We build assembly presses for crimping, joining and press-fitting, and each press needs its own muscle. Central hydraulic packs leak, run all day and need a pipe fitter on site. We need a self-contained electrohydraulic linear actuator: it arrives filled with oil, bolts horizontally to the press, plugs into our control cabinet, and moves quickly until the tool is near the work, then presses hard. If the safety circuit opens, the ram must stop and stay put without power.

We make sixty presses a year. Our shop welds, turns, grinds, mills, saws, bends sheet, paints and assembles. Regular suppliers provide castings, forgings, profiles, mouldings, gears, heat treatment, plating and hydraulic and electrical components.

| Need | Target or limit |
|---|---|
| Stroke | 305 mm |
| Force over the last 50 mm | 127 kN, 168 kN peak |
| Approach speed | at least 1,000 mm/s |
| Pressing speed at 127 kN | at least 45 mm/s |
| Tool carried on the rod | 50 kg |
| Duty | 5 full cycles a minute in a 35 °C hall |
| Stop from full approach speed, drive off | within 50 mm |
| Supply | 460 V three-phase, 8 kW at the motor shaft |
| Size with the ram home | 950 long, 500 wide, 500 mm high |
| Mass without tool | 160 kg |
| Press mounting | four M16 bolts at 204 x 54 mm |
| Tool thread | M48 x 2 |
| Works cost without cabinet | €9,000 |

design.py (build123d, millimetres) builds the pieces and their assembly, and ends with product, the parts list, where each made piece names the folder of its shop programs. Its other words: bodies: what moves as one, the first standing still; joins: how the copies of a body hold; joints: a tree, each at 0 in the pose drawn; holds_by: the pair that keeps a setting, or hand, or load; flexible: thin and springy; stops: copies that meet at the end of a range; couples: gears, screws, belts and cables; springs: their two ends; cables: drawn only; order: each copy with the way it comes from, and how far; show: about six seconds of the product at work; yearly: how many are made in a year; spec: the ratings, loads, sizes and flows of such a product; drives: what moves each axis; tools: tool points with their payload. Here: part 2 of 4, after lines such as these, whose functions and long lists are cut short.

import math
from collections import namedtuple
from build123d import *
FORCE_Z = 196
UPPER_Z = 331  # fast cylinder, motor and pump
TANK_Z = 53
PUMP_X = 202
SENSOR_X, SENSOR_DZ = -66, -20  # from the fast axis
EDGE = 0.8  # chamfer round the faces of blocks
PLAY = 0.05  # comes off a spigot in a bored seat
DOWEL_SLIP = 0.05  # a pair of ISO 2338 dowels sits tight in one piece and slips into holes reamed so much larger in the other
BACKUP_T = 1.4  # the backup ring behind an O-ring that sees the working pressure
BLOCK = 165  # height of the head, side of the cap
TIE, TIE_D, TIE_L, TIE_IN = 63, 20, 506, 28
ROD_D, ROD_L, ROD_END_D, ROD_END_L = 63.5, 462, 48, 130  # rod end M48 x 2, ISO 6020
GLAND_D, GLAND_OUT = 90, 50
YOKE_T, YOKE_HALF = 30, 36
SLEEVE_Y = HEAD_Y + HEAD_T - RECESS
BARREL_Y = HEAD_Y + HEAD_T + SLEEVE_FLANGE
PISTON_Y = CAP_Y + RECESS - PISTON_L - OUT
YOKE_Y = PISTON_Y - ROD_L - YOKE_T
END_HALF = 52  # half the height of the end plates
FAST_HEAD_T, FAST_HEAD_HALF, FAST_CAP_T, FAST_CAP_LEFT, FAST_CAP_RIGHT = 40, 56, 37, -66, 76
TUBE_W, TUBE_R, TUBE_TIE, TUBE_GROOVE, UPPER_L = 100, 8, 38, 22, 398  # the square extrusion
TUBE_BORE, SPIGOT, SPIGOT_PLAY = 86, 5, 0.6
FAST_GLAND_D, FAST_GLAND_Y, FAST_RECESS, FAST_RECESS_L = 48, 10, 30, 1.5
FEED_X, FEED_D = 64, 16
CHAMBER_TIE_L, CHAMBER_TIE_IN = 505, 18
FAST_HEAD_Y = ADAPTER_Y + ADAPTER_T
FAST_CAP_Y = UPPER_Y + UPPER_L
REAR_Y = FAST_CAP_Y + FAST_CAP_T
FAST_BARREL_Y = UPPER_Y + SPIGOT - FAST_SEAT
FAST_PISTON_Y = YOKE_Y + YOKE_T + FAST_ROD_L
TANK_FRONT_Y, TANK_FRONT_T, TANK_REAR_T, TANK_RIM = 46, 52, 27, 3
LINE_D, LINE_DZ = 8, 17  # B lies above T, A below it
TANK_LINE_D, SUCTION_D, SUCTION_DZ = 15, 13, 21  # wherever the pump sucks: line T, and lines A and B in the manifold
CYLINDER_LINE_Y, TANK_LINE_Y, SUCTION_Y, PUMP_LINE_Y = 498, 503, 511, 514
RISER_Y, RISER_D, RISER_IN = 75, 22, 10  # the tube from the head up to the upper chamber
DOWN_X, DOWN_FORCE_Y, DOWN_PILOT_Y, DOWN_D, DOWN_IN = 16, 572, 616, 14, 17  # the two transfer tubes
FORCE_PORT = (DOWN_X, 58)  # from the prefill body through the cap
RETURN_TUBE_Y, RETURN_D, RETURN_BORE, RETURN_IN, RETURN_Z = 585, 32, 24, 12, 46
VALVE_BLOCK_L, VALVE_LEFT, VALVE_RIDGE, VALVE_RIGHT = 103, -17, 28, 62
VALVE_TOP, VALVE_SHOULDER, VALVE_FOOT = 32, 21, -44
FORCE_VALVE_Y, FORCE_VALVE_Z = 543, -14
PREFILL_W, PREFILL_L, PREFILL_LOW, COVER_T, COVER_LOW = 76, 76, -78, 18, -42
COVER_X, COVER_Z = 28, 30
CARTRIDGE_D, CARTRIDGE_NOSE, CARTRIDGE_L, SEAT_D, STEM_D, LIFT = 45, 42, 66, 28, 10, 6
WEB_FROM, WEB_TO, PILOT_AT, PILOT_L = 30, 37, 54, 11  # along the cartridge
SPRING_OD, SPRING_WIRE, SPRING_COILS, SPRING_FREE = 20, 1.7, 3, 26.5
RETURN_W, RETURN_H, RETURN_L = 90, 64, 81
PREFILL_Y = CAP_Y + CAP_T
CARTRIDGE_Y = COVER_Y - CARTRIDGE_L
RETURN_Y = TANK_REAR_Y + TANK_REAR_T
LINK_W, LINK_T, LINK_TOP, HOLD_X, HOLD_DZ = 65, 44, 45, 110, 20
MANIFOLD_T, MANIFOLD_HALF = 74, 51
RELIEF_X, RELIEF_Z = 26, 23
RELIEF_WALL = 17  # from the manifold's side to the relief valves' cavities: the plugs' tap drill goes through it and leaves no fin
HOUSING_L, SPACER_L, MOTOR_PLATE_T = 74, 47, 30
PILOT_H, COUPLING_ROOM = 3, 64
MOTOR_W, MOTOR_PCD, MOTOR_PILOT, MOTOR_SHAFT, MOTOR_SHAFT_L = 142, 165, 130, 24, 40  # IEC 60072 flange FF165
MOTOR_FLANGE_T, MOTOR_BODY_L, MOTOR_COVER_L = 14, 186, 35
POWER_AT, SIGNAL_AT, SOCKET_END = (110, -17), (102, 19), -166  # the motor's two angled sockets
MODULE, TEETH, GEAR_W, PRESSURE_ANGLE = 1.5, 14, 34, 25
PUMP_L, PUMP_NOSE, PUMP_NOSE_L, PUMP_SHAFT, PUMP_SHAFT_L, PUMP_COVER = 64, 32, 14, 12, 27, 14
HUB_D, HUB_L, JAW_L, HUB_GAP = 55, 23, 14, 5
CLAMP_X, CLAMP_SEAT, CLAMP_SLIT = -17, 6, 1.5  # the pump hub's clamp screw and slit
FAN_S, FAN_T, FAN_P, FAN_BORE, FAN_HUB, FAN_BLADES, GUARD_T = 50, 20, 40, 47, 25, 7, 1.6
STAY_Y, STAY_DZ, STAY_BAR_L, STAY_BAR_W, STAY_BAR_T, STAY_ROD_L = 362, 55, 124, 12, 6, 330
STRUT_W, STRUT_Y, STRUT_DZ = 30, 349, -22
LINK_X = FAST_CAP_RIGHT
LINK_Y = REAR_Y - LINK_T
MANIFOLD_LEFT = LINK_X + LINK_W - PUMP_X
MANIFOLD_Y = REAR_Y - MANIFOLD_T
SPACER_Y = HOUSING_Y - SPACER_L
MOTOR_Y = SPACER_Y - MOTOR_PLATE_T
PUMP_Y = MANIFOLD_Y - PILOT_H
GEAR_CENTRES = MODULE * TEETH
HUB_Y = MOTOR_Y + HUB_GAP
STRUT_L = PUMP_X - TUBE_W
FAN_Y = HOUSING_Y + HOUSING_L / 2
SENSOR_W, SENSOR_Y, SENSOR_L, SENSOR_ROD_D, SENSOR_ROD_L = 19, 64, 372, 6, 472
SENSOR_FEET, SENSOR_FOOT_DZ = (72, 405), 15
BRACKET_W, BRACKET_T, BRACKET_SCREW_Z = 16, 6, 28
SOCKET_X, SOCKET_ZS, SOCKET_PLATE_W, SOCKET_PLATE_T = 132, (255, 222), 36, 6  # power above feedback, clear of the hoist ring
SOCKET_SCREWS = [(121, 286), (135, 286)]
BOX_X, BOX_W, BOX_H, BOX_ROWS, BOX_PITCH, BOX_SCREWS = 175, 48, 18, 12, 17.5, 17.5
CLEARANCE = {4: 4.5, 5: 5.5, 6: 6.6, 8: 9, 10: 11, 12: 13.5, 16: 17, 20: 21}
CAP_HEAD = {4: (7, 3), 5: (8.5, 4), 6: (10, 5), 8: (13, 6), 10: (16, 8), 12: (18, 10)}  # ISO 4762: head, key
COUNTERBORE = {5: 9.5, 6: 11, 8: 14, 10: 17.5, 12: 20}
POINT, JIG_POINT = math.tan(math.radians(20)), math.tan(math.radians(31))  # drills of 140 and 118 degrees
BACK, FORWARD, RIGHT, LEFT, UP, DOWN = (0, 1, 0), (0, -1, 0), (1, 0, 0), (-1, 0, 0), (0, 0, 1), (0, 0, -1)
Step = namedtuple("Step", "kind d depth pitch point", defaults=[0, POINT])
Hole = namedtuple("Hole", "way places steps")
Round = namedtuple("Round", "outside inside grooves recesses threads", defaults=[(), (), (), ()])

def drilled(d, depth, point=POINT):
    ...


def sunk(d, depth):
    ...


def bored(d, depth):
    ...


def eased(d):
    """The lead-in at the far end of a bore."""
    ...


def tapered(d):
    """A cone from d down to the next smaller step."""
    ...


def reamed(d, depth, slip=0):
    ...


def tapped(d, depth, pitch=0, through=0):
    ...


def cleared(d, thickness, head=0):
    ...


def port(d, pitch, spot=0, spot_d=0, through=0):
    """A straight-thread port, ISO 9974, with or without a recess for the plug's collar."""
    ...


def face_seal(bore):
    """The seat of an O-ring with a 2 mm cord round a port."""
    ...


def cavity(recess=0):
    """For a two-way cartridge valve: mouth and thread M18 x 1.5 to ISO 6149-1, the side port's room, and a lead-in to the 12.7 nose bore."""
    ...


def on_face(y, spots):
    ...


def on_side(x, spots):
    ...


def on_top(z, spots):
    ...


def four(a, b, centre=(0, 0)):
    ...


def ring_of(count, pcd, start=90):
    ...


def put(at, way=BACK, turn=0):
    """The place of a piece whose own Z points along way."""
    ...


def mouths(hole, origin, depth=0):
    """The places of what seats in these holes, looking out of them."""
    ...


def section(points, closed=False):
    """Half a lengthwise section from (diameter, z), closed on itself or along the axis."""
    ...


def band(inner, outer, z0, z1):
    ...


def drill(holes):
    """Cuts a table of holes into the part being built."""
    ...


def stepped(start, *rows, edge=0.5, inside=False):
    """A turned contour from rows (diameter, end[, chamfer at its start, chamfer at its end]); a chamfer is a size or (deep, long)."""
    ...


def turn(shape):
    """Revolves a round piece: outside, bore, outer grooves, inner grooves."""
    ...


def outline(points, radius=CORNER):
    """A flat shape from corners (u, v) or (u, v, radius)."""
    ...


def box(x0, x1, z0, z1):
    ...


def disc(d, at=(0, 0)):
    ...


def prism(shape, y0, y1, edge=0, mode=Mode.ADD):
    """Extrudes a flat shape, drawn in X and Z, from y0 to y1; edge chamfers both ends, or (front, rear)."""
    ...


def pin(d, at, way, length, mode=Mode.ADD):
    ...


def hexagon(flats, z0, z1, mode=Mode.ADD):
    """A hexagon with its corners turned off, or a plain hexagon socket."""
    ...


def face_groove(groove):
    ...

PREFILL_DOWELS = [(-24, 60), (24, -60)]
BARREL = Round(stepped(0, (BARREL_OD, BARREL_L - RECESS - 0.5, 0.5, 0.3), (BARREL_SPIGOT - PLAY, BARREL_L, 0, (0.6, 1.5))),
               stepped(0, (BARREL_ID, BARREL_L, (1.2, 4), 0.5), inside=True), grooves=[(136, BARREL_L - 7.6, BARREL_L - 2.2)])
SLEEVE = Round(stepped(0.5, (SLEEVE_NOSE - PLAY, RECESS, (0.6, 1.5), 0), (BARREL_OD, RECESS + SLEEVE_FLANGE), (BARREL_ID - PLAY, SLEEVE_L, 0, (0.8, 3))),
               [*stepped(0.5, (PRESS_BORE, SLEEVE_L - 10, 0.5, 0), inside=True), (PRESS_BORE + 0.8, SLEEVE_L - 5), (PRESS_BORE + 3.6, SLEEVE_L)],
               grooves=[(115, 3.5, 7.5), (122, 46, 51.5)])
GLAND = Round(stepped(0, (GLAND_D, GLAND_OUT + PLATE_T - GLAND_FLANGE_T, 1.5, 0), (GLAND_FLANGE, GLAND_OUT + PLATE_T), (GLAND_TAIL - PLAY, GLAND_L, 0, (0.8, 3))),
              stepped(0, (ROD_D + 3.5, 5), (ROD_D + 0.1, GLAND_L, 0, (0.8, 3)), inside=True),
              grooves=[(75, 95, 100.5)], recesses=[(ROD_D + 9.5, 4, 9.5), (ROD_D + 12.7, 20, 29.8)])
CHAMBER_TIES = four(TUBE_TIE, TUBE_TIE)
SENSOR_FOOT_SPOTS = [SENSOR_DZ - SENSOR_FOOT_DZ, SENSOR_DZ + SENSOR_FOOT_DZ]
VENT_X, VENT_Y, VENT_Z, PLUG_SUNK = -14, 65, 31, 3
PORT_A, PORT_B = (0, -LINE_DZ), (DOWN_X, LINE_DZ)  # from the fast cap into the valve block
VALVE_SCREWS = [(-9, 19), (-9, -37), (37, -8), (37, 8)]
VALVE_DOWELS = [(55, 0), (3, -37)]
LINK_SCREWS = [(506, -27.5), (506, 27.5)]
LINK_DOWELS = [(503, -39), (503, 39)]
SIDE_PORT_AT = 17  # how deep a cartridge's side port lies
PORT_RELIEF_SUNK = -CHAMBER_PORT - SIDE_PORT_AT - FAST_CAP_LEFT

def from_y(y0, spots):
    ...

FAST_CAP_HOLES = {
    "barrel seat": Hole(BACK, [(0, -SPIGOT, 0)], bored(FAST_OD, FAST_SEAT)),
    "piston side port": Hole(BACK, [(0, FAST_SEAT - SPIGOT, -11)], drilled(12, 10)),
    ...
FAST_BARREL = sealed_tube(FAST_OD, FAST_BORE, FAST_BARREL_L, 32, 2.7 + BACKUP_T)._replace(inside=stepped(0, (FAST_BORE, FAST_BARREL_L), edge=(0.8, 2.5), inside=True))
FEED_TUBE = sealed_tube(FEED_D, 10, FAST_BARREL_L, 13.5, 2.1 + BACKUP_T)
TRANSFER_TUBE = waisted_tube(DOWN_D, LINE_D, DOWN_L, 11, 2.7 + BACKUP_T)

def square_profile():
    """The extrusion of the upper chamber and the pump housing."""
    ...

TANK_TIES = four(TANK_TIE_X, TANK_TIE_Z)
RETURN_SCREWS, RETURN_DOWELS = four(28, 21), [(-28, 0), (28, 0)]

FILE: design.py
# ================================================================ rear blocks
VALVE_OUTLINE = outline([(VALVE_LEFT, VALVE_FOOT), (VALVE_RIDGE, VALVE_FOOT), (VALVE_RIDGE, -VALVE_SHOULDER, 0), (VALVE_RIGHT, -VALVE_SHOULDER),
                         (VALVE_RIGHT, VALVE_SHOULDER), (VALVE_RIDGE, VALVE_SHOULDER, 0), (VALVE_RIDGE, VALVE_TOP), (VALVE_LEFT, VALVE_TOP)], 0)
VALVE_SUNK = 13
# The force valve passes line A to its outlet, which the fast cap's face closes, and down to the press chamber; B runs down to the prefill valve.
# The plugged port is the top of the press chamber's line: it takes a gauge, and bleeds it
VALVE_HOLES = {
    **{name: Hole(BACK, on_face(0, [spot]), face_seal(10) + drilled(LINE_D, y - REAR_Y + 1))
       for name, spot, y in (("port A", PORT_A, FORCE_VALVE_Y), ("outlet", (DOWN_X, FORCE_VALVE_Z), DOWN_FORCE_Y), ("port B", PORT_B, DOWN_PILOT_Y))},
    "dowels": Hole(BACK, on_face(0, VALVE_DOWELS), reamed(6, 9)),
    "screws from the front": Hole(BACK, on_face(0, VALVE_SCREWS), cleared(6, VALVE_BLOCK_L / 2)),
    "screws": Hole(FORWARD, on_face(VALVE_BLOCK_L, VALVE_SCREWS), cleared(6, VALVE_BLOCK_L / 2, VALVE_SUNK)),
    "force valve": Hole(RIGHT, [(VALVE_LEFT, FORCE_VALVE_Y - REAR_Y, FORCE_VALVE_Z)], cavity() + drilled(LINE_D, DOWN_X - VALVE_LEFT + 1)),
    "bleed port": Hole(LEFT, [(VALVE_RIGHT, DOWN_FORCE_Y - REAR_Y, 0)], port(10, 1, PLUG_SUNK, 19) + drilled(4, VALVE_RIGHT - DOWN_X + 1)),
    **{f"{name} tube": Hole(UP, [(DOWN_X, y - REAR_Y, VALVE_FOOT)], bored(DOWN_D, DOWN_IN) + drilled(LINE_D, z - VALVE_FOOT + 1))
       for name, y, z in (("force", DOWN_FORCE_Y, 2), ("pilot", DOWN_PILOT_Y, PORT_B[1]))},
}


def make_valve_block():
    with BuildPart() as block:
        prism(VALVE_OUTLINE, 0, VALVE_BLOCK_L)
        drill(VALVE_HOLES)
    return block.part


PREFILL_OUTLINE = outline(box(-PREFILL_W / 2, PREFILL_W / 2, PREFILL_LOW, BLOCK / 2))
FACE_GROOVE = (53, 60, 2)  # inside, outside, depth: for a 55 x 2.5 O-ring
# The poppet lets the cap end suck from the accumulator, and line B, on the pump's side of the counterbalance valve, lifts it for the return
PREFILL_HOLES = {
    "poppet chamber": Hole(BACK, [(0, 0, 0)], sunk(CARTRIDGE_NOSE - 3, PREFILL_L - CARTRIDGE_L + 0.5)),
    "cartridge bore": Hole(FORWARD, [(0, PREFILL_L, 0)], sunk(CARTRIDGE_D + 3, 21) + bored(CARTRIDGE_D, CARTRIDGE_L - 9) + bored(CARTRIDGE_NOSE, CARTRIDGE_L)),  # stepped: no seal passes a cross hole
    "screws": Hole(FORWARD, on_face(PREFILL_L, four(COVER_X, COVER_Z)), cleared(10, PREFILL_L)),
    "dowels": Hole(BACK, on_face(0, PREFILL_DOWELS), reamed(6, 9)),
    "force line": Hole(BACK, on_face(0, [FORCE_PORT]), face_seal(10) + drilled(LINE_D, DOWN_FORCE_Y - PREFILL_Y + 1)),
    **{f"{name} tube": Hole(DOWN, [(DOWN_X, y - PREFILL_Y, BLOCK / 2)], bored(DOWN_D, DOWN_IN) + drilled(LINE_D, BLOCK / 2 - z + 1))
       for name, y, z in (("force", DOWN_FORCE_Y, FORCE_PORT[1]), ("pilot", DOWN_PILOT_Y, 9.5))},
    "return tube": Hole(UP, [(0, RETURN_TUBE_Y - PREFILL_Y, PREFILL_LOW)], bored(RETURN_D, RETURN_IN) + drilled(RETURN_BORE, -PREFILL_LOW - 16)),
}


def make_prefill_body():
    with BuildPart() as body:
        prism(PREFILL_OUTLINE, 0, PREFILL_L, EDGE)
        prism(face_groove(FACE_GROOVE), 0, FACE_GROOVE[2], mode=Mode.SUBTRACT)
        drill(PREFILL_HOLES)
    return body.part


COVER_OUTLINE = outline(box(-PREFILL_W / 2, PREFILL_W / 2, COVER_LOW, BLOCK / 2))
PILOT_SLOT, PILOT_SLOT_DEPTH, COVER_SUNK, COVER_PORT_Z = outline(four(5, 21), 4.5), 3, 11, 13
COVER_HOLES = {
    "pilot way": Hole(BACK, [(0, PILOT_SLOT_DEPTH, COVER_PORT_Z)], drilled(5, 7)),
    "screws": Hole(FORWARD, on_face(COVER_T, four(COVER_X, COVER_Z)), cleared(10, COVER_T, COVER_SUNK)),
    "pilot bleed port": Hole(LEFT, [(PREFILL_W / 2, COVER_T / 2, COVER_PORT_Z)], port(10, 1) + drilled(5, PREFILL_W / 2 + 1)),
}


def make_prefill_cover():
    with BuildPart() as cover:
        prism(COVER_OUTLINE, 0, COVER_T, EDGE)
        prism(face_groove(FACE_GROOVE), 0, FACE_GROOVE[2], mode=Mode.SUBTRACT)
        prism(PILOT_SLOT, 0, PILOT_SLOT_DEPTH, mode=Mode.SUBTRACT)  # leads line B behind the pilot piston
        drill(COVER_HOLES)
    return cover.part


SEAT_CONE, CARTRIDGE_WAIST, WINDOW_AT = 1.5, 36, RETURN_TUBE_Y - CARTRIDGE_Y
# Seat, windows, stem guide, pilot bore, and a groove in the neck to pry it out by
CARTRIDGE = Round(stepped(0, (CARTRIDGE_NOSE - PLAY, 33, (0.4, 1), 0), (CARTRIDGE_D - PLAY, 44), (CARTRIDGE_D - 6, CARTRIDGE_L)),
                  stepped(0, (SEAT_D, WEB_FROM, SEAT_CONE, 0), (STEM_D, WEB_TO), (22, PILOT_AT - LIFT), (SEAT_D, CARTRIDGE_L, 0, (0.6, 1.5)), inside=True),
                  grooves=[(38, 2, 5.3 + BACKUP_T), (CARTRIDGE_WAIST, 9, 33), (41, 37, 40.5), (35, 58, 62)])
CARTRIDGE_HOLES = {
    **{f"window {k + 1}": Hole((-2 * x / CARTRIDGE_WAIST, -2 * y / CARTRIDGE_WAIST, 0), [(x, y, WINDOW_AT)], drilled(15, 8))
       for k, (x, y) in enumerate(ring_of(4, CARTRIDGE_WAIST))},
    "spring room vents": Hole(UP, on_top(WEB_FROM, ring_of(2, 17, 45)), drilled(3, WEB_TO - WEB_FROM + 1)),
}


def make_prefill_sleeve():
    with BuildPart() as sleeve:
        turn(CARTRIDGE)
        drill(CARTRIDGE_HOLES)
    return sleeve.part


# A 45 degree cone on a stem, which screws into the pilot piston
POPPET = Round([(31, -5), (32, -4.5), (32, -0.5), (SEAT_D - 1, SEAT_CONE + 0.5), *stepped(SEAT_CONE + 0.5, (STEM_D - 0.1, PILOT_AT, 0, 0.3), (6, PILOT_AT + PILOT_L - 1, 0, 0.7))],
               grooves=[(4.5, PILOT_AT, PILOT_AT + 2)], threads=[(True, 6, 1, PILOT_AT + PILOT_L - 1, PILOT_AT + 2)])
# A close fit without a seal, so that the spring always shuts the poppet; a groove evens the oil round it
PILOT_PISTON = Round(stepped(0, (SEAT_D - PLAY, PILOT_L)), stepped(0, (6, PILOT_L), inside=True), grooves=[(SEAT_D - 1, 4.9, 6.1)], threads=[(False, 6, 1, 0, PILOT_L)])
# Two pin spanners draw the thread tight, with a sealing thread locker
POPPET_HOLES = {"spanner holes": Hole(UP, on_top(-5, ring_of(2, 18)), drilled(3, 3, JIG_POINT))}
PILOT_PISTON_HOLES = {"spanner holes": Hole(DOWN, on_top(PILOT_L, ring_of(2, 18)), drilled(3, 3, JIG_POINT))}


def make_prefill_poppet():
    with BuildPart() as poppet:
        turn(POPPET)
        drill(POPPET_HOLES)
    return poppet.part


def make_pilot_piston():
    with BuildPart() as piston:
        turn(PILOT_PISTON)
        drill(PILOT_PISTON_HOLES)
    return piston.part


def make_prefill_spring():
    with BuildPart() as spring:
        revolve(band(SPRING_OD - 2 * SPRING_WIRE, SPRING_OD, 0, PILOT_AT - WEB_TO), Axis.Z)
    return spring.part


RETURN_OUTLINE = outline(four(RETURN_W / 2, RETURN_H / 2))
RETURN_SUNK = 9
EARTH_AT = (551 - RETURN_Y, -26)
# The elbow between the prefill valve and the accumulator
RETURN_HOLES = {
    "oil way": Hole(BACK, [(0, 0, 0)], face_seal(28) + drilled(RETURN_BORE, RETURN_TUBE_Y - RETURN_Y + 6)),
    "screws": Hole(FORWARD, on_face(RETURN_L, RETURN_SCREWS), cleared(8, RETURN_L, RETURN_SUNK)),
    "return tube": Hole(DOWN, [(0, RETURN_TUBE_Y - RETURN_Y, RETURN_H / 2)], bored(RETURN_D, RETURN_IN) + drilled(RETURN_BORE, RETURN_H / 2)),
    "dowels": Hole(BACK, on_face(0, RETURN_DOWELS), reamed(6, 9)),
    "earth screw": Hole(LEFT, on_side(RETURN_W / 2, [EARTH_AT]), tapped(5, 10)),
    "temperature port": Hole(RIGHT, [(-RETURN_W / 2, RETURN_TUBE_Y - RETURN_Y, 0)], port(12, 1.5) + drilled(LINE_D, 36)),
}


def make_return_block():
    with BuildPart() as block:
        prism(RETURN_OUTLINE, 0, RETURN_L, EDGE)
        drill(RETURN_HOLES)
    return block.part


# ================================================================ power unit
LINK_OUTLINE = outline(box(0, LINK_W, -MANIFOLD_HALF, LINK_TOP))
MANIFOLD_SCREWS = four(13, 36, (503, 0))
HOLD_DX = HOLD_X - LINK_X


def both(y, dz):
    """Line A's place and line B's."""
    return [(y, -dz), (y, dz)]


# Line A reaches the fast cylinder through the holding valve and line B through the counterbalance valve; both also run straight through, as T does
LINK_HOLES = {
    "valves": Hole(BACK, on_face(0, both(HOLD_DX, HOLD_DZ)), cavity() + drilled(LINE_D, PUMP_LINE_Y - LINK_Y + 2)),
    "lines to the cylinder": Hole(RIGHT, on_side(0, both(CYLINDER_LINE_Y - LINK_Y, LINE_DZ)), face_seal(10) + drilled(LINE_D, HOLD_DX - 2)),
    "lines to the valve block": Hole(RIGHT, on_side(0, both(PUMP_LINE_Y - LINK_Y, LINE_DZ)), face_seal(10) + drilled(LINE_D, HOLD_DX + 2)),
    "manifold screws": Hole(RIGHT, on_side(0, from_y(LINK_Y, MANIFOLD_SCREWS)), cleared(8, LINK_W, 10)),
    "link screws": Hole(RIGHT, on_side(0, from_y(LINK_Y, LINK_SCREWS)), tapped(8, 20)),
    "left dowels": Hole(RIGHT, on_side(0, from_y(LINK_Y, LINK_DOWELS)), reamed(6, 9)),
    "lines from the pump": Hole(LEFT, on_side(LINK_W, both(PUMP_LINE_Y - LINK_Y, SUCTION_DZ)), drilled(LINE_D, LINK_W - HOLD_DX + 2)),
    "line T": Hole(LEFT, [(LINK_W, TANK_LINE_Y - LINK_Y, 0)], face_seal(16) + drilled(TANK_LINE_D, LINK_W + 1)),
    "right dowels": Hole(LEFT, on_side(LINK_W, from_y(LINK_Y, LINK_DOWELS)), reamed(6, 9)),
    "connector plate screws": Hole(BACK, on_face(0, [(x - LINK_X, z - UPPER_Z) for x, z in SOCKET_SCREWS]), tapped(5, 10)),
}


def make_link_block():
    with BuildPart() as block:
        prism(LINK_OUTLINE, 0, LINK_T, EDGE)
        drill(LINK_HOLES)
    return block.part


MANIFOLD_OUTLINE = outline(box(MANIFOLD_LEFT, MANIFOLD_HALF, -MANIFOLD_HALF, MANIFOLD_HALF))
HOUSING_SPIGOT = disc(TUBE_BORE - SPIGOT_PLAY / 2)
PUMP_PORTS = [(GEAR_CENTRES / 2, -LINE_DZ), (GEAR_CENTRES / 2, LINE_DZ)]
PUMP_DRAIN = (RELIEF_X, 0)
PUMP_SCREWS = [(-10, -20), (28, -20), (28, 20), (-10, 20)]
LINE_Y, MAIN_T_Y, DRAIN_T_Y, SPILL_Y, GAUGE_Y = SUCTION_Y - MANIFOLD_Y, TANK_LINE_Y - MANIFOLD_Y, 45, 31, 21
SHUTTLE_X, SHUTTLE_SUNK = -16, 6
# Mouth and thread M27 x 2 to ISO 6149-1, then a smaller bore under each of the ports B and T, so that no seal passes a cross hole
SHUTTLE_CAVITY = sunk(34, SHUTTLE_SUNK) + tapered(29.4) + [Step("tap", 27, 23, 2)] + sunk(25, 37) + tapered(23) + bored(22, 59) + tapered(21) + bored(20, 79)
# Relief valves spill to T, from A at 220 bar and from B at 100 bar; the shuttle valve joins the low side to T; the test point reads and fills T
MANIFOLD_HOLES = {
    "pump ports": Hole(BACK, on_face(-PILOT_H, PUMP_PORTS), face_seal(14) + drilled(SUCTION_D, LINE_Y + PILOT_H)),
    "pump drain": Hole(BACK, on_face(-PILOT_H, [PUMP_DRAIN]), face_seal(10) + drilled(LINE_D, DRAIN_T_Y + PILOT_H + 1)),
    "pump screws": Hole(BACK, on_face(-PILOT_H, PUMP_SCREWS), tapped(6, 13)),
    "stack screws": Hole(BACK, on_face(0, CHAMBER_TIES), tapped(8, 18)),
    "relief valves": Hole(FORWARD, on_face(MANIFOLD_T, both(RELIEF_X, RELIEF_Z)), cavity() + drilled(LINE_D, MANIFOLD_T - SPILL_Y + 1)),
    "test point": Hole(FORWARD, [(-38, MANIFOLD_T, 8)], port(10, 1) + drilled(6, MANIFOLD_T - MAIN_T_Y)),
    "lines A and B": Hole(LEFT, on_side(MANIFOLD_HALF, both(MANIFOLD_T - SIDE_PORT_AT, LINE_DZ)), port(12, 1.5, 3, 20, RELIEF_WALL) + drilled(LINE_D, MANIFOLD_HALF - PUMP_PORTS[0][0] + 2)),
    "line T": Hole(LEFT, [(MANIFOLD_HALF, DRAIN_T_Y, 0)], port(10, 1) + drilled(LINE_D, MANIFOLD_HALF - SHUTTLE_X)),
    "gauge ports": Hole(LEFT, on_side(MANIFOLD_HALF, [(GAUGE_Y, -LINE_DZ + 2), (GAUGE_Y, LINE_DZ - 2)]), port(10, 1, 2, 15) + drilled(5, MANIFOLD_HALF - PUMP_PORTS[0][0])),
    "lines A and B from the left": Hole(RIGHT, on_side(MANIFOLD_LEFT, both(LINE_Y, SUCTION_DZ)), face_seal(14) + drilled(SUCTION_D, PUMP_PORTS[0][0] - MANIFOLD_LEFT + 2)),
    "line T from the left": Hole(RIGHT, [(MANIFOLD_LEFT, MAIN_T_Y, 0)], drilled(TANK_LINE_D, SHUTTLE_X - MANIFOLD_LEFT)),
    "link screws": Hole(RIGHT, on_side(MANIFOLD_LEFT, from_y(MANIFOLD_Y, MANIFOLD_SCREWS)), tapped(8, 17)),
    "dowels": Hole(RIGHT, on_side(MANIFOLD_LEFT, from_y(MANIFOLD_Y, LINK_DOWELS)), reamed(6, 9, DOWEL_SLIP)),
    "shuttle valve": Hole(DOWN, [(SHUTTLE_X, MAIN_T_Y, MANIFOLD_HALF)], SHUTTLE_CAVITY),
    "spill gallery": Hole(DOWN, [(RELIEF_X, SPILL_Y, MANIFOLD_HALF)], port(10, 1, 3, 22) + drilled(LINE_D, MANIFOLD_HALF + RELIEF_Z + 1)),
    "junction box screws": Hole(UP, on_top(-MANIFOLD_HALF, [(BOX_X - PUMP_X, MANIFOLD_T / 2 + s * BOX_SCREWS) for s in (-1, 1)]), tapped(4, 9)),
}


def make_pump_manifold():
    with BuildPart() as manifold:
        prism(MANIFOLD_OUTLINE, 0, MANIFOLD_T, (0, EDGE))
        prism(HOUSING_SPIGOT, -PILOT_H, 0, (EDGE, 0))
        drill(MANIFOLD_HOLES)
    return manifold.part


FAN_SPOTS = four(FAN_P / 2, FAN_P / 2, (0, HOUSING_L / 2))
HOUSING_HOLES = {
    "air inlet": Hole(DOWN, [(0, HOUSING_L / 2, TUBE_W / 2)], sunk(FAN_BORE - 1, 15)),
    "upper fan screws": Hole(DOWN, on_top(TUBE_W / 2, FAN_SPOTS), tapped(4, 11)),
    "air outlet": Hole(UP, [(0, HOUSING_L / 2, -TUBE_W / 2)], sunk(FAN_BORE - 1, 15)),
    "lower fan screws": Hole(UP, on_top(-TUBE_W / 2, FAN_SPOTS), tapped(4, 11)),
    "sight hole": Hole(LEFT, [(TUBE_W / 2, HOUSING_L / 2, 0)], drilled(7, 9)),
    "small hole": Hole(LEFT, [(TUBE_W / 2, HOUSING_L / 2 - 3, 31)], drilled(4, 4)),
}


def make_pump_housing():
    with BuildPart() as housing:
        prism(square_profile(), 0, HOUSING_L)
        drill(HOUSING_HOLES)
    return housing.part


SPACER_OUTLINE = outline(four(TUBE_W / 2, TUBE_W / 2), 3)
SPACER_WALL = 9
PUMP_HUB_Y = HUB_Y + HUB_L + JAW_L
SET_SCREW_Y = (HUB_Y + 13, PUMP_HUB_Y + 6)
SPACER_HOLES = {
    "motor and pump pilots": Hole(BACK, [(0, 0, 0)], bored(COUPLING_ROOM, SPACER_L - SPACER_WALL) + bored(PUMP_NOSE, SPACER_L + PILOT_H + 0.5)),
    "stack screws": Hole(BACK, on_face(0, CHAMBER_TIES), cleared(8, SPACER_L + PILOT_H)),
    "pump pilot": Hole(FORWARD, [(0, SPACER_L + PILOT_H, 0)], eased(PUMP_NOSE)),
    "key hole": Hole(LEFT, [(TUBE_W / 2, SET_SCREW_Y[1] - SPACER_Y, 0)], drilled(8, 20)),
    "way to the clamp screw": Hole(UP, [(CLAMP_X, PUMP_HUB_Y + HUB_L / 2 - SPACER_Y, -TUBE_W / 2)], drilled(COUNTERBORE[6], 30)),
    "strut dowel": Hole(RIGHT, [(-TUBE_W / 2, STRUT_Y - SPACER_Y, STRUT_DZ)], reamed(8, 11)),
}


def make_coupling_spacer():
    with BuildPart() as spacer:
        prism(SPACER_OUTLINE, 0, SPACER_L, (EDGE, 0))
        prism(HOUSING_SPIGOT, SPACER_L, SPACER_L + PILOT_H, (0, EDGE))
        drill(SPACER_HOLES)
    return spacer.part


MOTOR_PLATE_OUTLINE = outline(four(MOTOR_W / 2, MOTOR_W / 2))
MOTOR_PLATE_SPIGOT = disc(COUPLING_ROOM - PLAY)
MOTOR_BOLTS = ring_of(4, MOTOR_PCD, 45)
STACK_SUNK = 15
MOTOR_PLATE_HOLES = {
    "motor pilot": Hole(BACK, [(0, 0, 0)], bored(MOTOR_PILOT, 4) + sunk(HUB_D + 3, MOTOR_PLATE_T + PILOT_H + 0.5)),
    "stack screws": Hole(BACK, on_face(4, CHAMBER_TIES), cleared(8, MOTOR_PLATE_T, STACK_SUNK - 4)),
    "motor screws": Hole(BACK, on_face(0, MOTOR_BOLTS), tapped(10, 23)),
    "key hole": Hole(LEFT, [(MOTOR_W / 2, SET_SCREW_Y[0] - MOTOR_Y, 0)], drilled(8, 44)),
}


def make_motor_plate():
    with BuildPart() as plate:
        prism(MOTOR_PLATE_OUTLINE, 0, MOTOR_PLATE_T, (EDGE, 0))
        prism(MOTOR_PLATE_SPIGOT, MOTOR_PLATE_T, MOTOR_PLATE_T + PILOT_H, (0, EDGE))
        drill(MOTOR_PLATE_HOLES)
    return plate.part


# ================================================================ stay and brackets
STAY_BAR_HOLES = {"rods": Hole(DOWN, [(0, -STAY_DZ, STAY_BAR_T), (0, STAY_DZ, STAY_BAR_T)], cleared(5, STAY_BAR_T))}


def make_stay_bar():
    with BuildPart() as bar:
        Box(STAY_BAR_W, STAY_BAR_L, STAY_BAR_T, align=(Align.CENTER, Align.CENTER, Align.MIN))
        drill(STAY_BAR_HOLES)
    return bar.part


STRUT_HOLES = {"dowel": Hole(FORWARD, [(0, STRUT_L, 0)], reamed(8, 11))}


def strut_profile():
    with BuildSketch() as profile:
        RectangleRounded(STRUT_W, STRUT_W, 2)
        with PolarLocations(STRUT_W / 2, 4):
            RectangleRounded(12, 8, 1, mode=Mode.SUBTRACT)
    return profile.sketch


def make_strut():
    with BuildPart() as strut:
        prism(strut_profile(), 0, STRUT_L)
        drill(STRUT_HOLES)
    return strut.part


BRACKET_OUTLINE = outline(box(-BRACKET_W / 2, BRACKET_W / 2, SENSOR_FOOT_SPOTS[0] - 7, END_HALF), 3)
BRACKET_HOLES = {
    "chamber screw": Hole(DOWN, [(0, BRACKET_SCREW_Z, BRACKET_T)], cleared(5, BRACKET_T)),
    "sensor screws": Hole(DOWN, on_top(BRACKET_T, [(0, z) for z in SENSOR_FOOT_SPOTS]), tapped(4, BRACKET_T + 2)),
}


def make_sensor_bracket():
    with BuildPart() as bracket:
        extrude(BRACKET_OUTLINE, BRACKET_T)
        drill(BRACKET_HOLES)
    return bracket.part


SOCKET_TOP = UPPER_Z - MANIFOLD_HALF
SOCKET_THREAD = 25
TAB_RIGHT, TAB_TOP, SOCKET_LOW = LINK_X + LINK_W - 1 - SOCKET_X, 13, SOCKET_ZS[1] - SOCKET_PLATE_W / 2 - SOCKET_TOP
SOCKET_PLATE_OUTLINE = outline([(-SOCKET_PLATE_W / 2, SOCKET_LOW), (SOCKET_PLATE_W / 2, SOCKET_LOW), (SOCKET_PLATE_W / 2, -7), (TAB_RIGHT, -7, 5.5),
                                (TAB_RIGHT, TAB_TOP), (-SOCKET_PLATE_W / 2, TAB_TOP)], 3)
SOCKET_PLATE_HOLES = {
    "screws": Hole(BACK, on_face(0, [(x - SOCKET_X, z - SOCKET_TOP) for x, z in SOCKET_SCREWS]), cleared(5, SOCKET_PLATE_T)),
    "sockets": Hole(BACK, on_face(0, [(0, z - SOCKET_TOP) for z in SOCKET_ZS]), tapped(SOCKET_THREAD, SOCKET_PLATE_T + 3.5, 1.5)),
}


def make_connector_plate():
    with BuildPart() as plate:
        prism(SOCKET_PLATE_OUTLINE, 0, SOCKET_PLATE_T)
        drill(SOCKET_PLATE_HOLES)
    return plate.part


# ================================================================ bought: fasteners and seals
def make_screw(d, length):
    head, key = CAP_HEAD[d]
    with BuildPart() as screw:
        revolve(section(stepped(-length, (d, 0, min(0.6, d * 0.12), 0), (head, d, 0, d * 0.09))), Axis.Z)
        hexagon(key, d * 0.45, d, Mode.SUBTRACT)
    return screw.part


def make_set_screw(d, length):
    with BuildPart() as screw:
        revolve(section(stepped(-length, (d, 0, 0.6, 0))), Axis.Z)
        hexagon(d / 2, -0.39 * length, 0, Mode.SUBTRACT)
    return screw.part


def make_nut(d, flats, height, collar=0):
    with BuildPart() as nut:
        hexagon(flats, 0, height)
        if collar:
            revolve(section([(flats - 0.8, height), (flats - 2.6, height + collar)]), Axis.Z)
        pin(d, (0, 0, 0), UP, height + collar, Mode.SUBTRACT)
    return nut.part


def make_ring(inner, outer, length):
    """A washer, bush, backup ring or piston seal."""
    with BuildPart() as ring:
        revolve(band(inner, outer, 0, length), Axis.Z)
    return ring.part


def make_wear_ring(inner, outer, length):
    """Cut through, so that it springs over the piston."""
    with BuildPart() as ring:
        revolve(band(inner, outer, 0, length), Axis.Z, 356)
    return ring.part


def make_pin(d, z0, z1, edge):
    with BuildPart() as dowel:
        revolve(section(stepped(z0, (d, z1), edge=edge)), Axis.Z)
    return dowel.part


def make_o_ring(bore, cord):
    with BuildPart() as ring:
        Torus((bore + cord) / 2, cord / 2)
    return ring.part


def make_u_cup(rod, groove, height):
    """The heel lies on z = 0; the lips, drawn free, open toward the pressure."""
    w = groove - rod
    spread = 0.08 * w
    with BuildPart() as seal:
        revolve(section([(rod + 0.07 * w, 0), (rod + 0.93 * w, 0), (groove + spread, 0.82 * height), (rod + 0.88 * w, height), (rod + 0.7 * w, height),
                         (rod + 0.5 * w, 0.55 * height), (rod + 0.3 * w, height), (rod + 0.12 * w, height), (rod - spread, 0.82 * height)], closed=True), Axis.Z)
    return seal.part


def make_wiper(rod, groove, height, lip):
    with BuildPart() as wiper:
        revolve(section([(rod, -lip), (rod + 1.5, -lip), (rod + 3, 0), (groove, 0), (groove, height), (rod + 1.5, height), (rod + 1.5, height / 3)], closed=True), Axis.Z)
    return wiper.part


def make_key(width, height, length):
    with BuildPart() as key:
        with BuildSketch():
            SlotOverall(length, width)
        extrude(amount=height)
    return key.part


def make_plug(d):
    with BuildPart() as plug:
        revolve(section(stepped(3 - d, (d, 0, 0.7, 0), (d + 4.5, 3, 0, 0.5))), Axis.Z)
        hexagon(d / 2, -2, 3, Mode.SUBTRACT)
    return plug.part


def make_hoist_ring():
    """A swivel bush on an M12 bolt; the bail hangs toward -y. Turned rearward, the two rings carry the unit with its rod down."""
    with BuildPart() as ring:
        revolve(section(stepped(-18, (12, 0, 1, 0), (38, 7), (30, 27), (34, 30), edge=1)), Axis.Z)
        hexagon(19, 30, 38)
        with BuildLine(Plane.XY.offset(17)) as bail:
            FilletPolyline((13, 0), (28, 0), (28, -48), radius=10)
            ThreePointArc((28, -48), (0, -76), (-28, -48))
            FilletPolyline((-28, -48), (-28, 0), (-13, 0), radius=10)
        with BuildSketch(Plane((13, 0, 17), z_dir=RIGHT)):
            Circle(6.5)
        sweep(path=bail.wire())
    return ring.part


# ================================================================ bought: valves and sensors
# A cartridge's neck, thread, cage and nose; the nose seal's backup rings are drawn as part of it
NOSE = Round(stepped(-28.5, (12.65, -22), (14, -10), (18, -3), (15.7, 0), edge=0.3), grooves=[(10, -27.1, -24.7)])
SHUTTLE = Round(stepped(-60.5, (19.95, -54), (18, -38.3), (21.95, -32), (19, -14), (27, -4), (24, 0), (32, 5), edge=0.3), [(14, -60.5), (14, -16)],
                grooves=[(19, -36.4, -34), (17, -58.4, -56)])


def cartridge_nose():
    """The part in the two-way cavity, with the way through it."""
    turn(NOSE)
    pin(7, (0, 0, -13), DOWN, 16, Mode.SUBTRACT)
    pin(6, (-10, 0, -SIDE_PORT_AT), RIGHT, 20, Mode.SUBTRACT)


def make_solenoid_valve():
    with BuildPart() as valve:
        cartridge_nose()
        hexagon(22, 0, 9)
        pin(13, (0, 0, 9), UP, 50)
        hexagon(19, 51, 58)
    return valve.part


def make_solenoid_coil():
    with BuildPart() as coil:
        revolve(section(stepped(9, (32, 51), edge=1.5)), Axis.Z)
        with Locations((18, 0, 38)):
            Box(14, 18, 18)  # moulded plug
        pin(13, (0, 0, 9), UP, 42, Mode.SUBTRACT)
    return coil.part


def make_relief_valve():
    with BuildPart() as valve:
        cartridge_nose()
        hexagon(22, 0, 14)
        pin(16, (0, 0, 14), UP, 4)
        hexagon(21, 18, 30)
        hexagon(6, 25, 30, Mode.SUBTRACT)
    return valve.part


def make_counterbalance_valve():
    with BuildPart() as valve:
        cartridge_nose()
        hexagon(22, 0, 12)
        hexagon(13, 12, 17)
        pin(8, (0, 0, 17), UP, 5)
    return valve.part


def make_port_relief_valve():
    with BuildPart() as valve:
        cartridge_nose()
        revolve(section(stepped(0, (24, PORT_RELIEF_SUNK - 1))), Axis.Z)
        hexagon(10, PORT_RELIEF_SUNK - 7, PORT_RELIEF_SUNK, Mode.SUBTRACT)
    return valve.part


def make_shuttle_valve():
    """Two pilot-operated suction checks in one cartridge: the line at low pressure opens to T."""
    with BuildPart() as valve:
        turn(SHUTTLE)
        for z in (SUCTION_DZ, 0):
            pin(12, (-12, 0, z - MANIFOLD_HALF + SHUTTLE_SUNK), RIGHT, 24, Mode.SUBTRACT)
        hexagon(12, -3, 5, Mode.SUBTRACT)
    return valve.part

def make_test_point():
    with BuildPart() as fitting:
        revolve(section(stepped(-7, (10, 0, 0.7, 0))), Axis.Z)
        hexagon(19, 0, 13)
        pin(15, (0, 0, 13), UP, 7)
        hexagon(19, 20, 33)  # the cap
    return fitting.part


def make_port_fitting(d, flats, hex_l, body_d, length, probe=0):
    """What screws into a port: a bleed valve or a sensor."""
    with BuildPart() as fitting:
        revolve(section(stepped(3 - d, (d, 0, 0.7, 0))), Axis.Z)
        hexagon(flats, 0, hex_l)
        revolve(section(stepped(hex_l, (body_d, length, 0, 1))), Axis.Z)
        if probe:
            pin(5, (0, 0, 3 - d), DOWN, probe)
    return fitting.part


SENSOR_FOOT_T = 20


def make_position_sensor():
    foot_x = -SENSOR_X - FAST_HEAD_HALF
    with BuildPart() as sensor:
        prism(outline(four(SENSOR_W / 2, SENSOR_W / 2)), 0, SENSOR_L)
        for y in SENSOR_FEET:
            prism(outline(box(foot_x - SENSOR_FOOT_T, foot_x, -20, 20)), y - SENSOR_Y - 8, y - SENSOR_Y + 8)
            for z in (-SENSOR_FOOT_DZ, SENSOR_FOOT_DZ):
                pin(CLEARANCE[4], (foot_x, y - SENSOR_Y, z), LEFT, SENSOR_FOOT_T, Mode.SUBTRACT)
        prism(outline(four(11, 14), 4), SENSOR_L - 14, SENSOR_L + 12, 1)  # the end cap with the socket
        pin(SENSOR_ROD_D + 0.1, (0, 0, 0), BACK, SENSOR_L - 20, Mode.SUBTRACT)
    return sensor.part


def make_sensor_rod():
    with BuildPart() as rod:
        revolve(section(stepped(-10, (5, 5), (SENSOR_ROD_D, SENSOR_ROD_L), edge=0.4)), Axis.Z)
    return rod.part


# ================================================================ bought: motor, coupling, pump, fans
MOTOR_BODY_Y = -MOTOR_FLANGE_T - MOTOR_BODY_L
MOTOR_END_Y = MOTOR_BODY_Y - MOTOR_COVER_L
SOCKET_AXIS_Y = MOTOR_END_Y + 14
STATOR_D, AIR_GAP_D, JOURNAL, BEARING_D, BEARING_W = 126, 72, 30, 62, 16
MOTOR_KEY, PUMP_KEY = (8, 7, 20, 4), (4, 4, 18, 2.5)  # DIN 6885: width, height, length, depth in the shaft
MOTOR_KEY_Y, PUMP_KEY_Y = HUB_Y + HUB_L / 2, PUMP_HUB_Y + HUB_L / 2


def motor_profile():
    half = MOTOR_W / 2
    quarter = [(half, 37), (half - 7, 38), (half - 7, 44), (58, 44), (44, 58), (44, half - 7), (38, half - 7), (37, half)]
    return outline([p for a, b, c, d in ((1, 0, 0, 1), (0, -1, 1, 0), (-1, 0, 0, -1), (0, 1, -1, 0)) for p in [(a * u + b * v, c * u + d * v) for u, v in quarter]], 1.5)


def make_motor_body():
    with BuildPart() as body:
        prism(motor_profile(), MOTOR_BODY_Y, -MOTOR_FLANGE_T)
        prism(disc(STATOR_D), MOTOR_BODY_Y, -MOTOR_FLANGE_T, mode=Mode.SUBTRACT)
    return body.part


def make_motor_flange():
    with BuildPart() as flange:
        prism(outline(four(MOTOR_W / 2, MOTOR_W / 2), 8), -MOTOR_FLANGE_T, 0, EDGE)
        prism(disc(MOTOR_PILOT - PLAY), 0, 3.5, (0, 0.5))
        prism(disc(BEARING_D + 14), -MOTOR_FLANGE_T - 12, -MOTOR_FLANGE_T)
        prism(disc(BEARING_D), -MOTOR_FLANGE_T - 12, -MOTOR_FLANGE_T - 12 + BEARING_W, mode=Mode.SUBTRACT)
        prism(disc(JOURNAL + 1), -MOTOR_FLANGE_T, 3.5, mode=Mode.SUBTRACT)
        drill({"screws": Hole(BACK, on_face(-MOTOR_FLANGE_T, MOTOR_BOLTS), cleared(10, MOTOR_FLANGE_T))})
    return flange.part


def make_motor_cover():
    screws = four(39, 63) + four(63, 39)
    with BuildPart() as cover:
        prism(motor_profile(), MOTOR_BODY_Y - 12, MOTOR_BODY_Y)
        prism(disc(MOTOR_W - 5), MOTOR_END_Y, MOTOR_BODY_Y - 12, (2, 0))
        prism(outline(box(50, 76, -38, 38), 4), MOTOR_END_Y + 1, MOTOR_BODY_Y, 1)  # pad of the sockets
        for spot in screws:
            prism(disc(13, spot), MOTOR_BODY_Y - 16, MOTOR_BODY_Y)
            prism(disc(8.5, spot), MOTOR_BODY_Y - 21, MOTOR_BODY_Y - 16, (0.6, 0))
        for spot in four(58, 32):  # the encoder cover's own screws, in notches of its rim
            prism(disc(11, spot), MOTOR_END_Y + 8, MOTOR_BODY_Y - 12)
            prism(disc(9, spot), MOTOR_END_Y, MOTOR_END_Y + 8, mode=Mode.SUBTRACT)
            prism(disc(7, spot), MOTOR_END_Y + 4, MOTOR_END_Y + 8, (0.6, 0))
        prism(disc(BEARING_D), MOTOR_END_Y + 4, MOTOR_BODY_Y, mode=Mode.SUBTRACT)
    return cover.part


def make_motor_socket(d, at):
    x, z = at
    with BuildPart() as socket:
        with Locations((78, SOCKET_AXIS_Y + 1, z)):
            Box(4, 28, 28)
        pin(d - 2, (80, SOCKET_AXIS_Y, z), RIGHT, x - 80)
        prism(disc(d, at), SOCKET_AXIS_Y - d / 2, SOCKET_END - 12, (4, 0.5))
        prism(disc(23, at), SOCKET_END - 12, SOCKET_END, (0, 0.5))  # M23 x 1
    return socket.part


def make_front_lug():
    """A bent eye that stands on the sockets' pad."""
    front, width, foot, top = MOTOR_END_Y + 1, 28, 72, 58
    with BuildPart() as lug:
        prism(outline(box(foot, foot + 4, 38, top), 0), front, front + width)
        extrude(outline([(foot, front), (113, front, 13), (113, front + width, 13), (foot, front + width)], 0).moved(Pos(0, 0, top)), 4)
        pin(16, (98, front + width / 2, top), UP, 4, Mode.SUBTRACT)
    return lug.part


def make_rear_lug():
    with BuildPart() as lug:
        prism(outline([(MOTOR_W / 2, -28, 0), (122, -20, 12), (MOTOR_W / 2, 30, 0)]), -MOTOR_FLANGE_T, -MOTOR_FLANGE_T + 4)
        prism(disc(16, (94, -8)), -MOTOR_FLANGE_T, -MOTOR_FLANGE_T + 4, mode=Mode.SUBTRACT)
        for z in (-18, 16):
            prism(disc(8.5, (77, z)), -MOTOR_FLANGE_T - 4, -MOTOR_FLANGE_T, (0.6, 0))  # screw heads
    return lug.part


def make_motor_stator():
    with BuildPart() as stator:
        prism(disc(STATOR_D), MOTOR_BODY_Y + 28, -MOTOR_FLANGE_T - 34)
        prism(disc(STATOR_D - 14), MOTOR_BODY_Y + 8, -MOTOR_FLANGE_T - 14, 6)  # the winding's heads
        prism(disc(AIR_GAP_D + 2), MOTOR_BODY_Y, -MOTOR_FLANGE_T, mode=Mode.SUBTRACT)
    return stator.part


def keyway(key, shaft, y):
    width, height, length, depth = key
    add(make_key(width, height, length).moved(Location(Plane((shaft / 2 - depth, y, 0), BACK, RIGHT))), mode=Mode.SUBTRACT)


def make_motor_rotor():
    with BuildPart() as rotor:
        prism(disc(MOTOR_SHAFT), 0, MOTOR_SHAFT_L, (0, 1))
        prism(disc(JOURNAL - PLAY), MOTOR_BODY_Y - BEARING_W, 0)
        prism(disc(JOURNAL + 6), MOTOR_BODY_Y, -MOTOR_FLANGE_T - 12)
        prism(disc(AIR_GAP_D), MOTOR_BODY_Y + 28, -MOTOR_FLANGE_T - 34)  # the magnets
        prism(disc(10), MOTOR_END_Y + 7, MOTOR_BODY_Y - BEARING_W)
        keyway(MOTOR_KEY, MOTOR_SHAFT, MOTOR_KEY_Y - MOTOR_Y)
    return rotor.part


def sectors(count, angle, start):
    """Wedges round the coupling's axis, between its bore and its rim."""
    wedges = []
    for k in range(count):
        turns = [math.radians(start + 360 / count * k + side * angle / 2) for side in (-1, 1)]
        wedges.append(outline([(0, 0), *[(HUB_D * math.cos(t), HUB_D * math.sin(t)) for t in turns]], 0) & (disc(HUB_D) - disc(MOTOR_SHAFT + 4)))
    return wedges


def make_hub(shaft, key, jaws_behind, screw_y, clamps=False):
    width, height, _, depth = key
    with BuildPart() as hub:
        prism(disc(HUB_D), 0, HUB_L, (1, 0) if jaws_behind else (0, 1))
        for jaw in sectors(3, 36, 30 if jaws_behind else 90):
            prism(jaw, *((HUB_L, HUB_L + JAW_L - 1) if jaws_behind else (1 - JAW_L, 0)))
        prism(disc(shaft + 0.02), 0, HUB_L, mode=Mode.SUBTRACT)
        prism(outline(box(0, shaft / 2 - depth + height + 0.3, -width / 2, width / 2), 0), 0, HUB_L, mode=Mode.SUBTRACT)
        pin(5, (0, screw_y, 0), RIGHT, HUB_D, Mode.SUBTRACT)
        if clamps:
            prism(outline(box(-HUB_D, 0, -CLAMP_SLIT / 2, CLAMP_SLIT / 2), 0), 0, HUB_L, mode=Mode.SUBTRACT)
            for d, z, way in ((6, 0, UP), (CLEARANCE[6], 0, DOWN), (COUNTERBORE[6], -CLAMP_SEAT, DOWN)):
                pin(d, (CLAMP_X, HUB_L / 2, z), way, HUB_D, Mode.SUBTRACT)
    return hub.part


def make_spider():
    with BuildPart() as spider:
        prism(disc(MOTOR_SHAFT + 4), 0, JAW_L)
        for lobe in sectors(6, 24, 0):
            prism(lobe, 0, JAW_L)
        prism(disc(MOTOR_SHAFT + 1), 0, JAW_L, mode=Mode.SUBTRACT)
    return spider.part


GEAR_Y = -PUMP_COVER - GEAR_W
PUMP_SUNK = 5


def gear_outline(phase):
    pitch, alpha = GEAR_CENTRES / 2, math.radians(PRESSURE_ANGLE)
    base, tip, root = pitch * math.cos(alpha), pitch + MODULE, pitch - 1.25 * MODULE
    involute = lambda r: math.tan(math.acos(min(base / r, 1))) - math.acos(min(base / r, 1))
    half = lambda r: (math.pi * MODULE / 2 - 0.08) / (2 * pitch) + involute(pitch) - involute(r)
    radii = [root, base, (base + pitch) / 2, pitch, (pitch + tip) / 2, tip]
    flanks = [(r, -half(r)) for r in radii] + [(r, half(r)) for r in reversed(radii)]
    return outline([(r * math.cos(t), r * math.sin(t)) for k in range(TEETH) for r, t in [(r, a + (k + phase) * math.tau / TEETH) for r, a in flanks]], 0)


def make_pump_gear(drives):
    with BuildPart() as gear:
        prism(gear_outline(0 if drives else 0.5), GEAR_Y + PLAY, -PUMP_COVER - PLAY)
        prism(disc(PUMP_SHAFT), -PUMP_L - PUMP_NOSE_L - PUMP_SHAFT_L if drives else GEAR_Y - 11, -3.5, 0.5)
        if drives:
            keyway(PUMP_KEY, PUMP_SHAFT, PUMP_KEY_Y - PUMP_Y)
    return gear.part


def make_pump_case():
    with BuildPart() as case:
        prism(disc(TUBE_BORE - 4) & outline(box(-21, TUBE_BORE, -28, 28), 0), -PUMP_L, 0, 1)
        prism(disc(PUMP_NOSE - PLAY), -PUMP_L - PUMP_NOSE_L, -PUMP_L, (1, 0))
        for x, start in ((0, -PUMP_L - PUMP_NOSE_L), (GEAR_CENTRES, GEAR_Y - 11.5)):
            prism(disc(GEAR_CENTRES + 2 * MODULE + 0.1, (x, 0)), GEAR_Y, -PUMP_COVER, mode=Mode.SUBTRACT)
            prism(disc(PUMP_SHAFT + PLAY, (x, 0)), start, -3, mode=Mode.SUBTRACT)
        for x, z in PUMP_PORTS:
            prism(disc(SUCTION_D, (x, z)), GEAR_Y + 8, 0, mode=Mode.SUBTRACT)
        pin(SUCTION_D - 0.5, (PUMP_PORTS[0][0], GEAR_Y + GEAR_W / 2, -LINE_DZ), UP, 2 * LINE_DZ, Mode.SUBTRACT)
        prism(disc(4, PUMP_DRAIN), -4, 0, mode=Mode.SUBTRACT)
        drill({"screws": Hole(BACK, on_face(-PUMP_L, PUMP_SCREWS), cleared(6, PUMP_L, PUMP_SUNK))})
    return case.part


def make_fan_frame():
    """The air leaves on the struts' side, at z = 0."""
    with BuildPart() as frame:
        with BuildSketch(Plane.XY, Plane.XY.offset(FAN_T - 4)):
            RectangleRounded(FAN_S, FAN_S, 4)
        extrude(amount=4)
        pin(FAN_S - 0.4, (0, 0, 0), UP, FAN_T)
        for x, y in four(FAN_P / 2, FAN_P / 2):
            pin(8, (x, y, 0), UP, FAN_T)
            pin(CLEARANCE[4], (x, y, 0), UP, FAN_T, Mode.SUBTRACT)
        pin(FAN_BORE, (0, 0, 0), UP, FAN_T, Mode.SUBTRACT)
        pin(FAN_HUB, (0, 0, 0), UP, 2.2)
        pin(6, (0, 0, 0), UP, FAN_T - 6)
        with Locations((0, 0, 1.1)), PolarLocations(FAN_BORE / 2 - 5.5, 4):
            Box(12.5, 3, 2.2)
    return frame.part


def make_fan_rotor():
    with BuildPart() as rotor:
        revolve(section(stepped(2.5, (FAN_HUB, FAN_T - 1, 0, 1))), Axis.Z)
        with Locations((0, 0, FAN_T / 2 + 0.5)), PolarLocations(16.2, FAN_BLADES):
            Box(11, 17, 1, rotation=(55, 0, 0))
        pin(6.1, (0, 0, 0), UP, FAN_T - 5.9, Mode.SUBTRACT)
    return rotor.part


FAN_SOCKET_AT = Vector(-FAN_P / 2, FAN_S / 2 + 3.5, 4)


def make_fan_socket():
    with BuildPart() as socket:
        with Locations(FAN_SOCKET_AT):
            Box(10, 7, 8)
    return socket.part


def make_fan_guard():
    with BuildPart() as guard:
        for d in (14, 25, 36, 47):
            revolve(band(d - GUARD_T, d + GUARD_T, 0, GUARD_T), Axis.Z)
        with Locations((0, 0, GUARD_T / 2)), PolarLocations(16, 4, 45):
            Box(19, 2 * GUARD_T, GUARD_T)
        for x, y in four(FAN_P / 2, FAN_P / 2):
            pin(8.5, (x, y, 0), UP, GUARD_T)
            pin(CLEARANCE[4], (x, y, 0), UP, GUARD_T, Mode.SUBTRACT)
    return guard.part


# ================================================================ bought: connectors
PLUG_L, LEAD_PLUG_L, BULKHEAD_H = 50, 30, 18
BOX_PORTS = [(side * BOX_ROWS, (k - 1.5) * BOX_PITCH) for side in (-1, 1) for k in range(4)]


def make_motor_plug(nut, body):
    """M23, keyed; the coupling nut's floor lies on z = 0."""
    with BuildPart() as plug:
        revolve(section(stepped(-10, (nut, 12), (body, PLUG_L - 12), (body - 4, PLUG_L), edge=1)), Axis.Z)
        pin(23, (0, 0, 0), DOWN, 10, Mode.SUBTRACT)
    return plug.part


def make_bulkhead(insert):
    """M23 x 1 at both ends, and M25 x 1.5 in the plate; the cabinet's cable plugs in from the front."""
    with BuildPart() as socket:
        revolve(section(stepped(-20, (23, -8), (SOCKET_THREAD, 0), (30, 5), (23, BULKHEAD_H))), Axis.Z)
        pin(insert, (0, 0, -20), UP, 10, Mode.SUBTRACT)
    return socket.part


def make_junction_box():
    with BuildPart() as junction:
        with BuildSketch():
            RectangleRounded(BOX_W, MANIFOLD_T, 4)
        extrude(amount=BOX_H)
        pin(16, (0, -MANIFOLD_T / 2, BOX_H / 2), FORWARD, 10)  # the cabinet's control cable plugs in here
        for x, y in BOX_PORTS:
            pin(12, (x, y, BOX_H), DOWN, 9, Mode.SUBTRACT)
        for y in (-BOX_SCREWS, BOX_SCREWS):
            pin(CLEARANCE[4], (0, y, 0), UP, BOX_H, Mode.SUBTRACT)
    return junction.part


def make_lead_plug():
    with BuildPart() as plug:
        revolve(section(stepped(-8, (12, 0), (14.5, 10), (12, LEAD_PLUG_L - 8), (9, LEAD_PLUG_L))), Axis.Z)
    return plug.part


def make_port_cap():
    with BuildPart() as cap:
        revolve(section(stepped(-8, (12, 0), (14.5, 5))), Axis.Z)
    return cap.part


# ================================================================ places
def force(y):
    return Vector(0, y, FORCE_Z)


def upper(y):
    return Vector(0, y, UPPER_Z)


def tank(y):
    return Vector(0, y, TANK_Z)


def pump(y):
    return Vector(PUMP_X, y, UPPER_Z)


def in_groove(place, shape, k=0, offset=0):
    """The place of a ring in the middle of a round piece's groove."""
    _, z0, z1 = shape.grooves[k]
    return place * Pos(0, 0, (z0 + z1) / 2 + offset)


def backed(place, shape, k, side):
    """The places of an O-ring and of its backup ring, which lies at the groove's upper end (side 1) or its lower end (-1)."""
    _, z0, z1 = shape.grooves[k]
    return in_groove(place, shape, k, -side * BACKUP_T / 2), place * Pos(0, 0, z1 - BACKUP_T if side > 0 else z0)


def at_both_ends(shape, *places):
    """The places of the O-rings, and of the backup rings, on tubes that carry pressure."""
    return zip(*[backed(place, shape, k, 1 - 2 * k) for place in places for k in (0, 1)])


def seals(holes, origin, *names):
    """The places of the O-rings round these ports."""
    return [place for name in names for place in mouths(holes[name], origin, 0.8)]


def on_ties(origin, spots, way=BACK):
    return [put(origin + Vector(x, 0, z), way) for x, z in spots]


LINK_AT = Vector(LINK_X, LINK_Y, UPPER_Z)
RETURN_AT = Vector(0, RETURN_Y, RETURN_Z)
SENSOR_AT = upper(SENSOR_Y) + Vector(SENSOR_X, 0, SENSOR_DZ)
BRACKET_AT = Location(Plane(upper(SENSOR_FEET[1]) + Vector(-TUBE_W / 2, 0, 0), FORWARD, LEFT))
BOX_AT = Vector(BOX_X, MANIFOLD_Y + MANIFOLD_T / 2, SOCKET_TOP)
CHAMBER_TIE_Y = FAST_HEAD_Y - CHAMBER_TIE_IN
TANK_TIE_Y = (TANK_FRONT_Y + RETURN_Y - CHAMBER_TIE_L) / 2
ROD_Y = YOKE_Y + YOKE_T - ROD_END_L
FANS = [put(pump(FAN_Y) + Vector(0, 0, z), UP) for z in (TUBE_W / 2, -TUBE_W / 2 - FAN_T)]  # both blow downward
GUARDS = [put(pump(FAN_Y) + Vector(way) * (TUBE_W / 2 + FAN_T), way) for way in (UP, DOWN)]
SENSOR_ROD_AT = Vector(SENSOR_X, YOKE_Y + YOKE_T, UPPER_Z + SENSOR_DZ)

if __name__ == "__main__":
    gland, sleeve, barrel, piston = put(force(-GLAND_OUT)), put(force(SLEEVE_Y)), put(force(BARREL_Y)), put(force(PISTON_Y))
    fast_gland, fast_barrel, fast_piston = put(upper(FAST_GLAND_Y)), put(upper(FAST_BARREL_Y)), put(upper(FAST_PISTON_Y))
    feed_tube, cartridge = put(upper(FAST_BARREL_Y) + Vector(FEED_X, 0, LINE_DZ)), put(force(CARTRIDGE_Y))
    down_tubes = [put((DOWN_X, y, FORCE_Z + BLOCK / 2 - DOWN_IN), UP) for y in (DOWN_FORCE_Y, DOWN_PILOT_Y)]
    return_tube = put((0, RETURN_TUBE_Y, RETURN_Z + RETURN_H / 2 - RETURN_IN), UP)
    riser_tube = put((0, RISER_Y, FORCE_Z + BLOCK / 2 - RISER_IN), UP)
    gland_ring, gland_backup = backed(gland, GLAND, 0, -1)
    sleeve_ring, sleeve_backup = backed(sleeve, SLEEVE, 1, -1)
    barrel_ring, barrel_backup = backed(barrel, BARREL, 0, -1)
    nose_ring, nose_backup = backed(cartridge, CARTRIDGE, 0, 1)
    fast_rings, fast_backups = at_both_ends(FAST_BARREL, fast_barrel)
    feed_rings, feed_backups = at_both_ends(FEED_TUBE, feed_tube)
    down_rings, down_backups = at_both_ends(TRANSFER_TUBE, *down_tubes)
    holding_valve, counterbalance = mouths(LINK_HOLES["valves"], LINK_AT)
    force_valve = mouths(VALVE_HOLES["force valve"], upper(REAR_Y))[0] * Rot(0, 0, -90)
    reliefs = mouths(MANIFOLD_HOLES["relief valves"], pump(MANIFOLD_Y))
    port_relief = mouths(FAST_CAP_HOLES["port relief valve"], upper(FAST_CAP_Y), PORT_RELIEF_SUNK)[0]
    valves = [holding_valve, counterbalance, force_valve, *reliefs, port_relief]
    shuttle = mouths(MANIFOLD_HOLES["shuttle valve"], pump(MANIFOLD_Y), SHUTTLE_SUNK)[0]
    bulkheads = [put((SOCKET_X, LINK_Y, z)) for z in SOCKET_ZS]
    power_plugs, feedback_plugs = [[*on_ties(pump(MOTOR_Y + SOCKET_END), [at]), place * Pos(0, 0, BULKHEAD_H)] for at, place in zip((POWER_AT, SIGNAL_AT), bulkheads)]
    box_ports = [put(BOX_AT + Vector(x, y, -BOX_H), DOWN) for x, y in BOX_PORTS]
    chamber_washers = on_ties(upper(REAR_Y), CHAMBER_TIES) + on_ties(tank(TANK_FRONT_Y), TANK_TIES, FORWARD) + on_ties(tank(RETURN_Y), TANK_TIES)
    tie_washers = on_ties(force(PREFILL_Y), four(TIE, TIE))
    port_seals = (seals(VALVE_HOLES, upper(REAR_Y), "port A", "outlet", "port B") + seals(PREFILL_HOLES, force(PREFILL_Y), "force line")
                  + seals(LINK_HOLES, LINK_AT, "lines to the cylinder", "lines to the valve block") + seals(MANIFOLD_HOLES, pump(MANIFOLD_Y), "pump drain"))
    small_dowels = [place for hole, origin in ((LINK_HOLES["left dowels"], LINK_AT), (LINK_HOLES["right dowels"], LINK_AT), (VALVE_HOLES["dowels"], upper(REAR_Y)),
                                               (PREFILL_HOLES["dowels"], force(PREFILL_Y)), (RETURN_HOLES["dowels"], RETURN_AT)) for place in mouths(hole, origin, 8)]
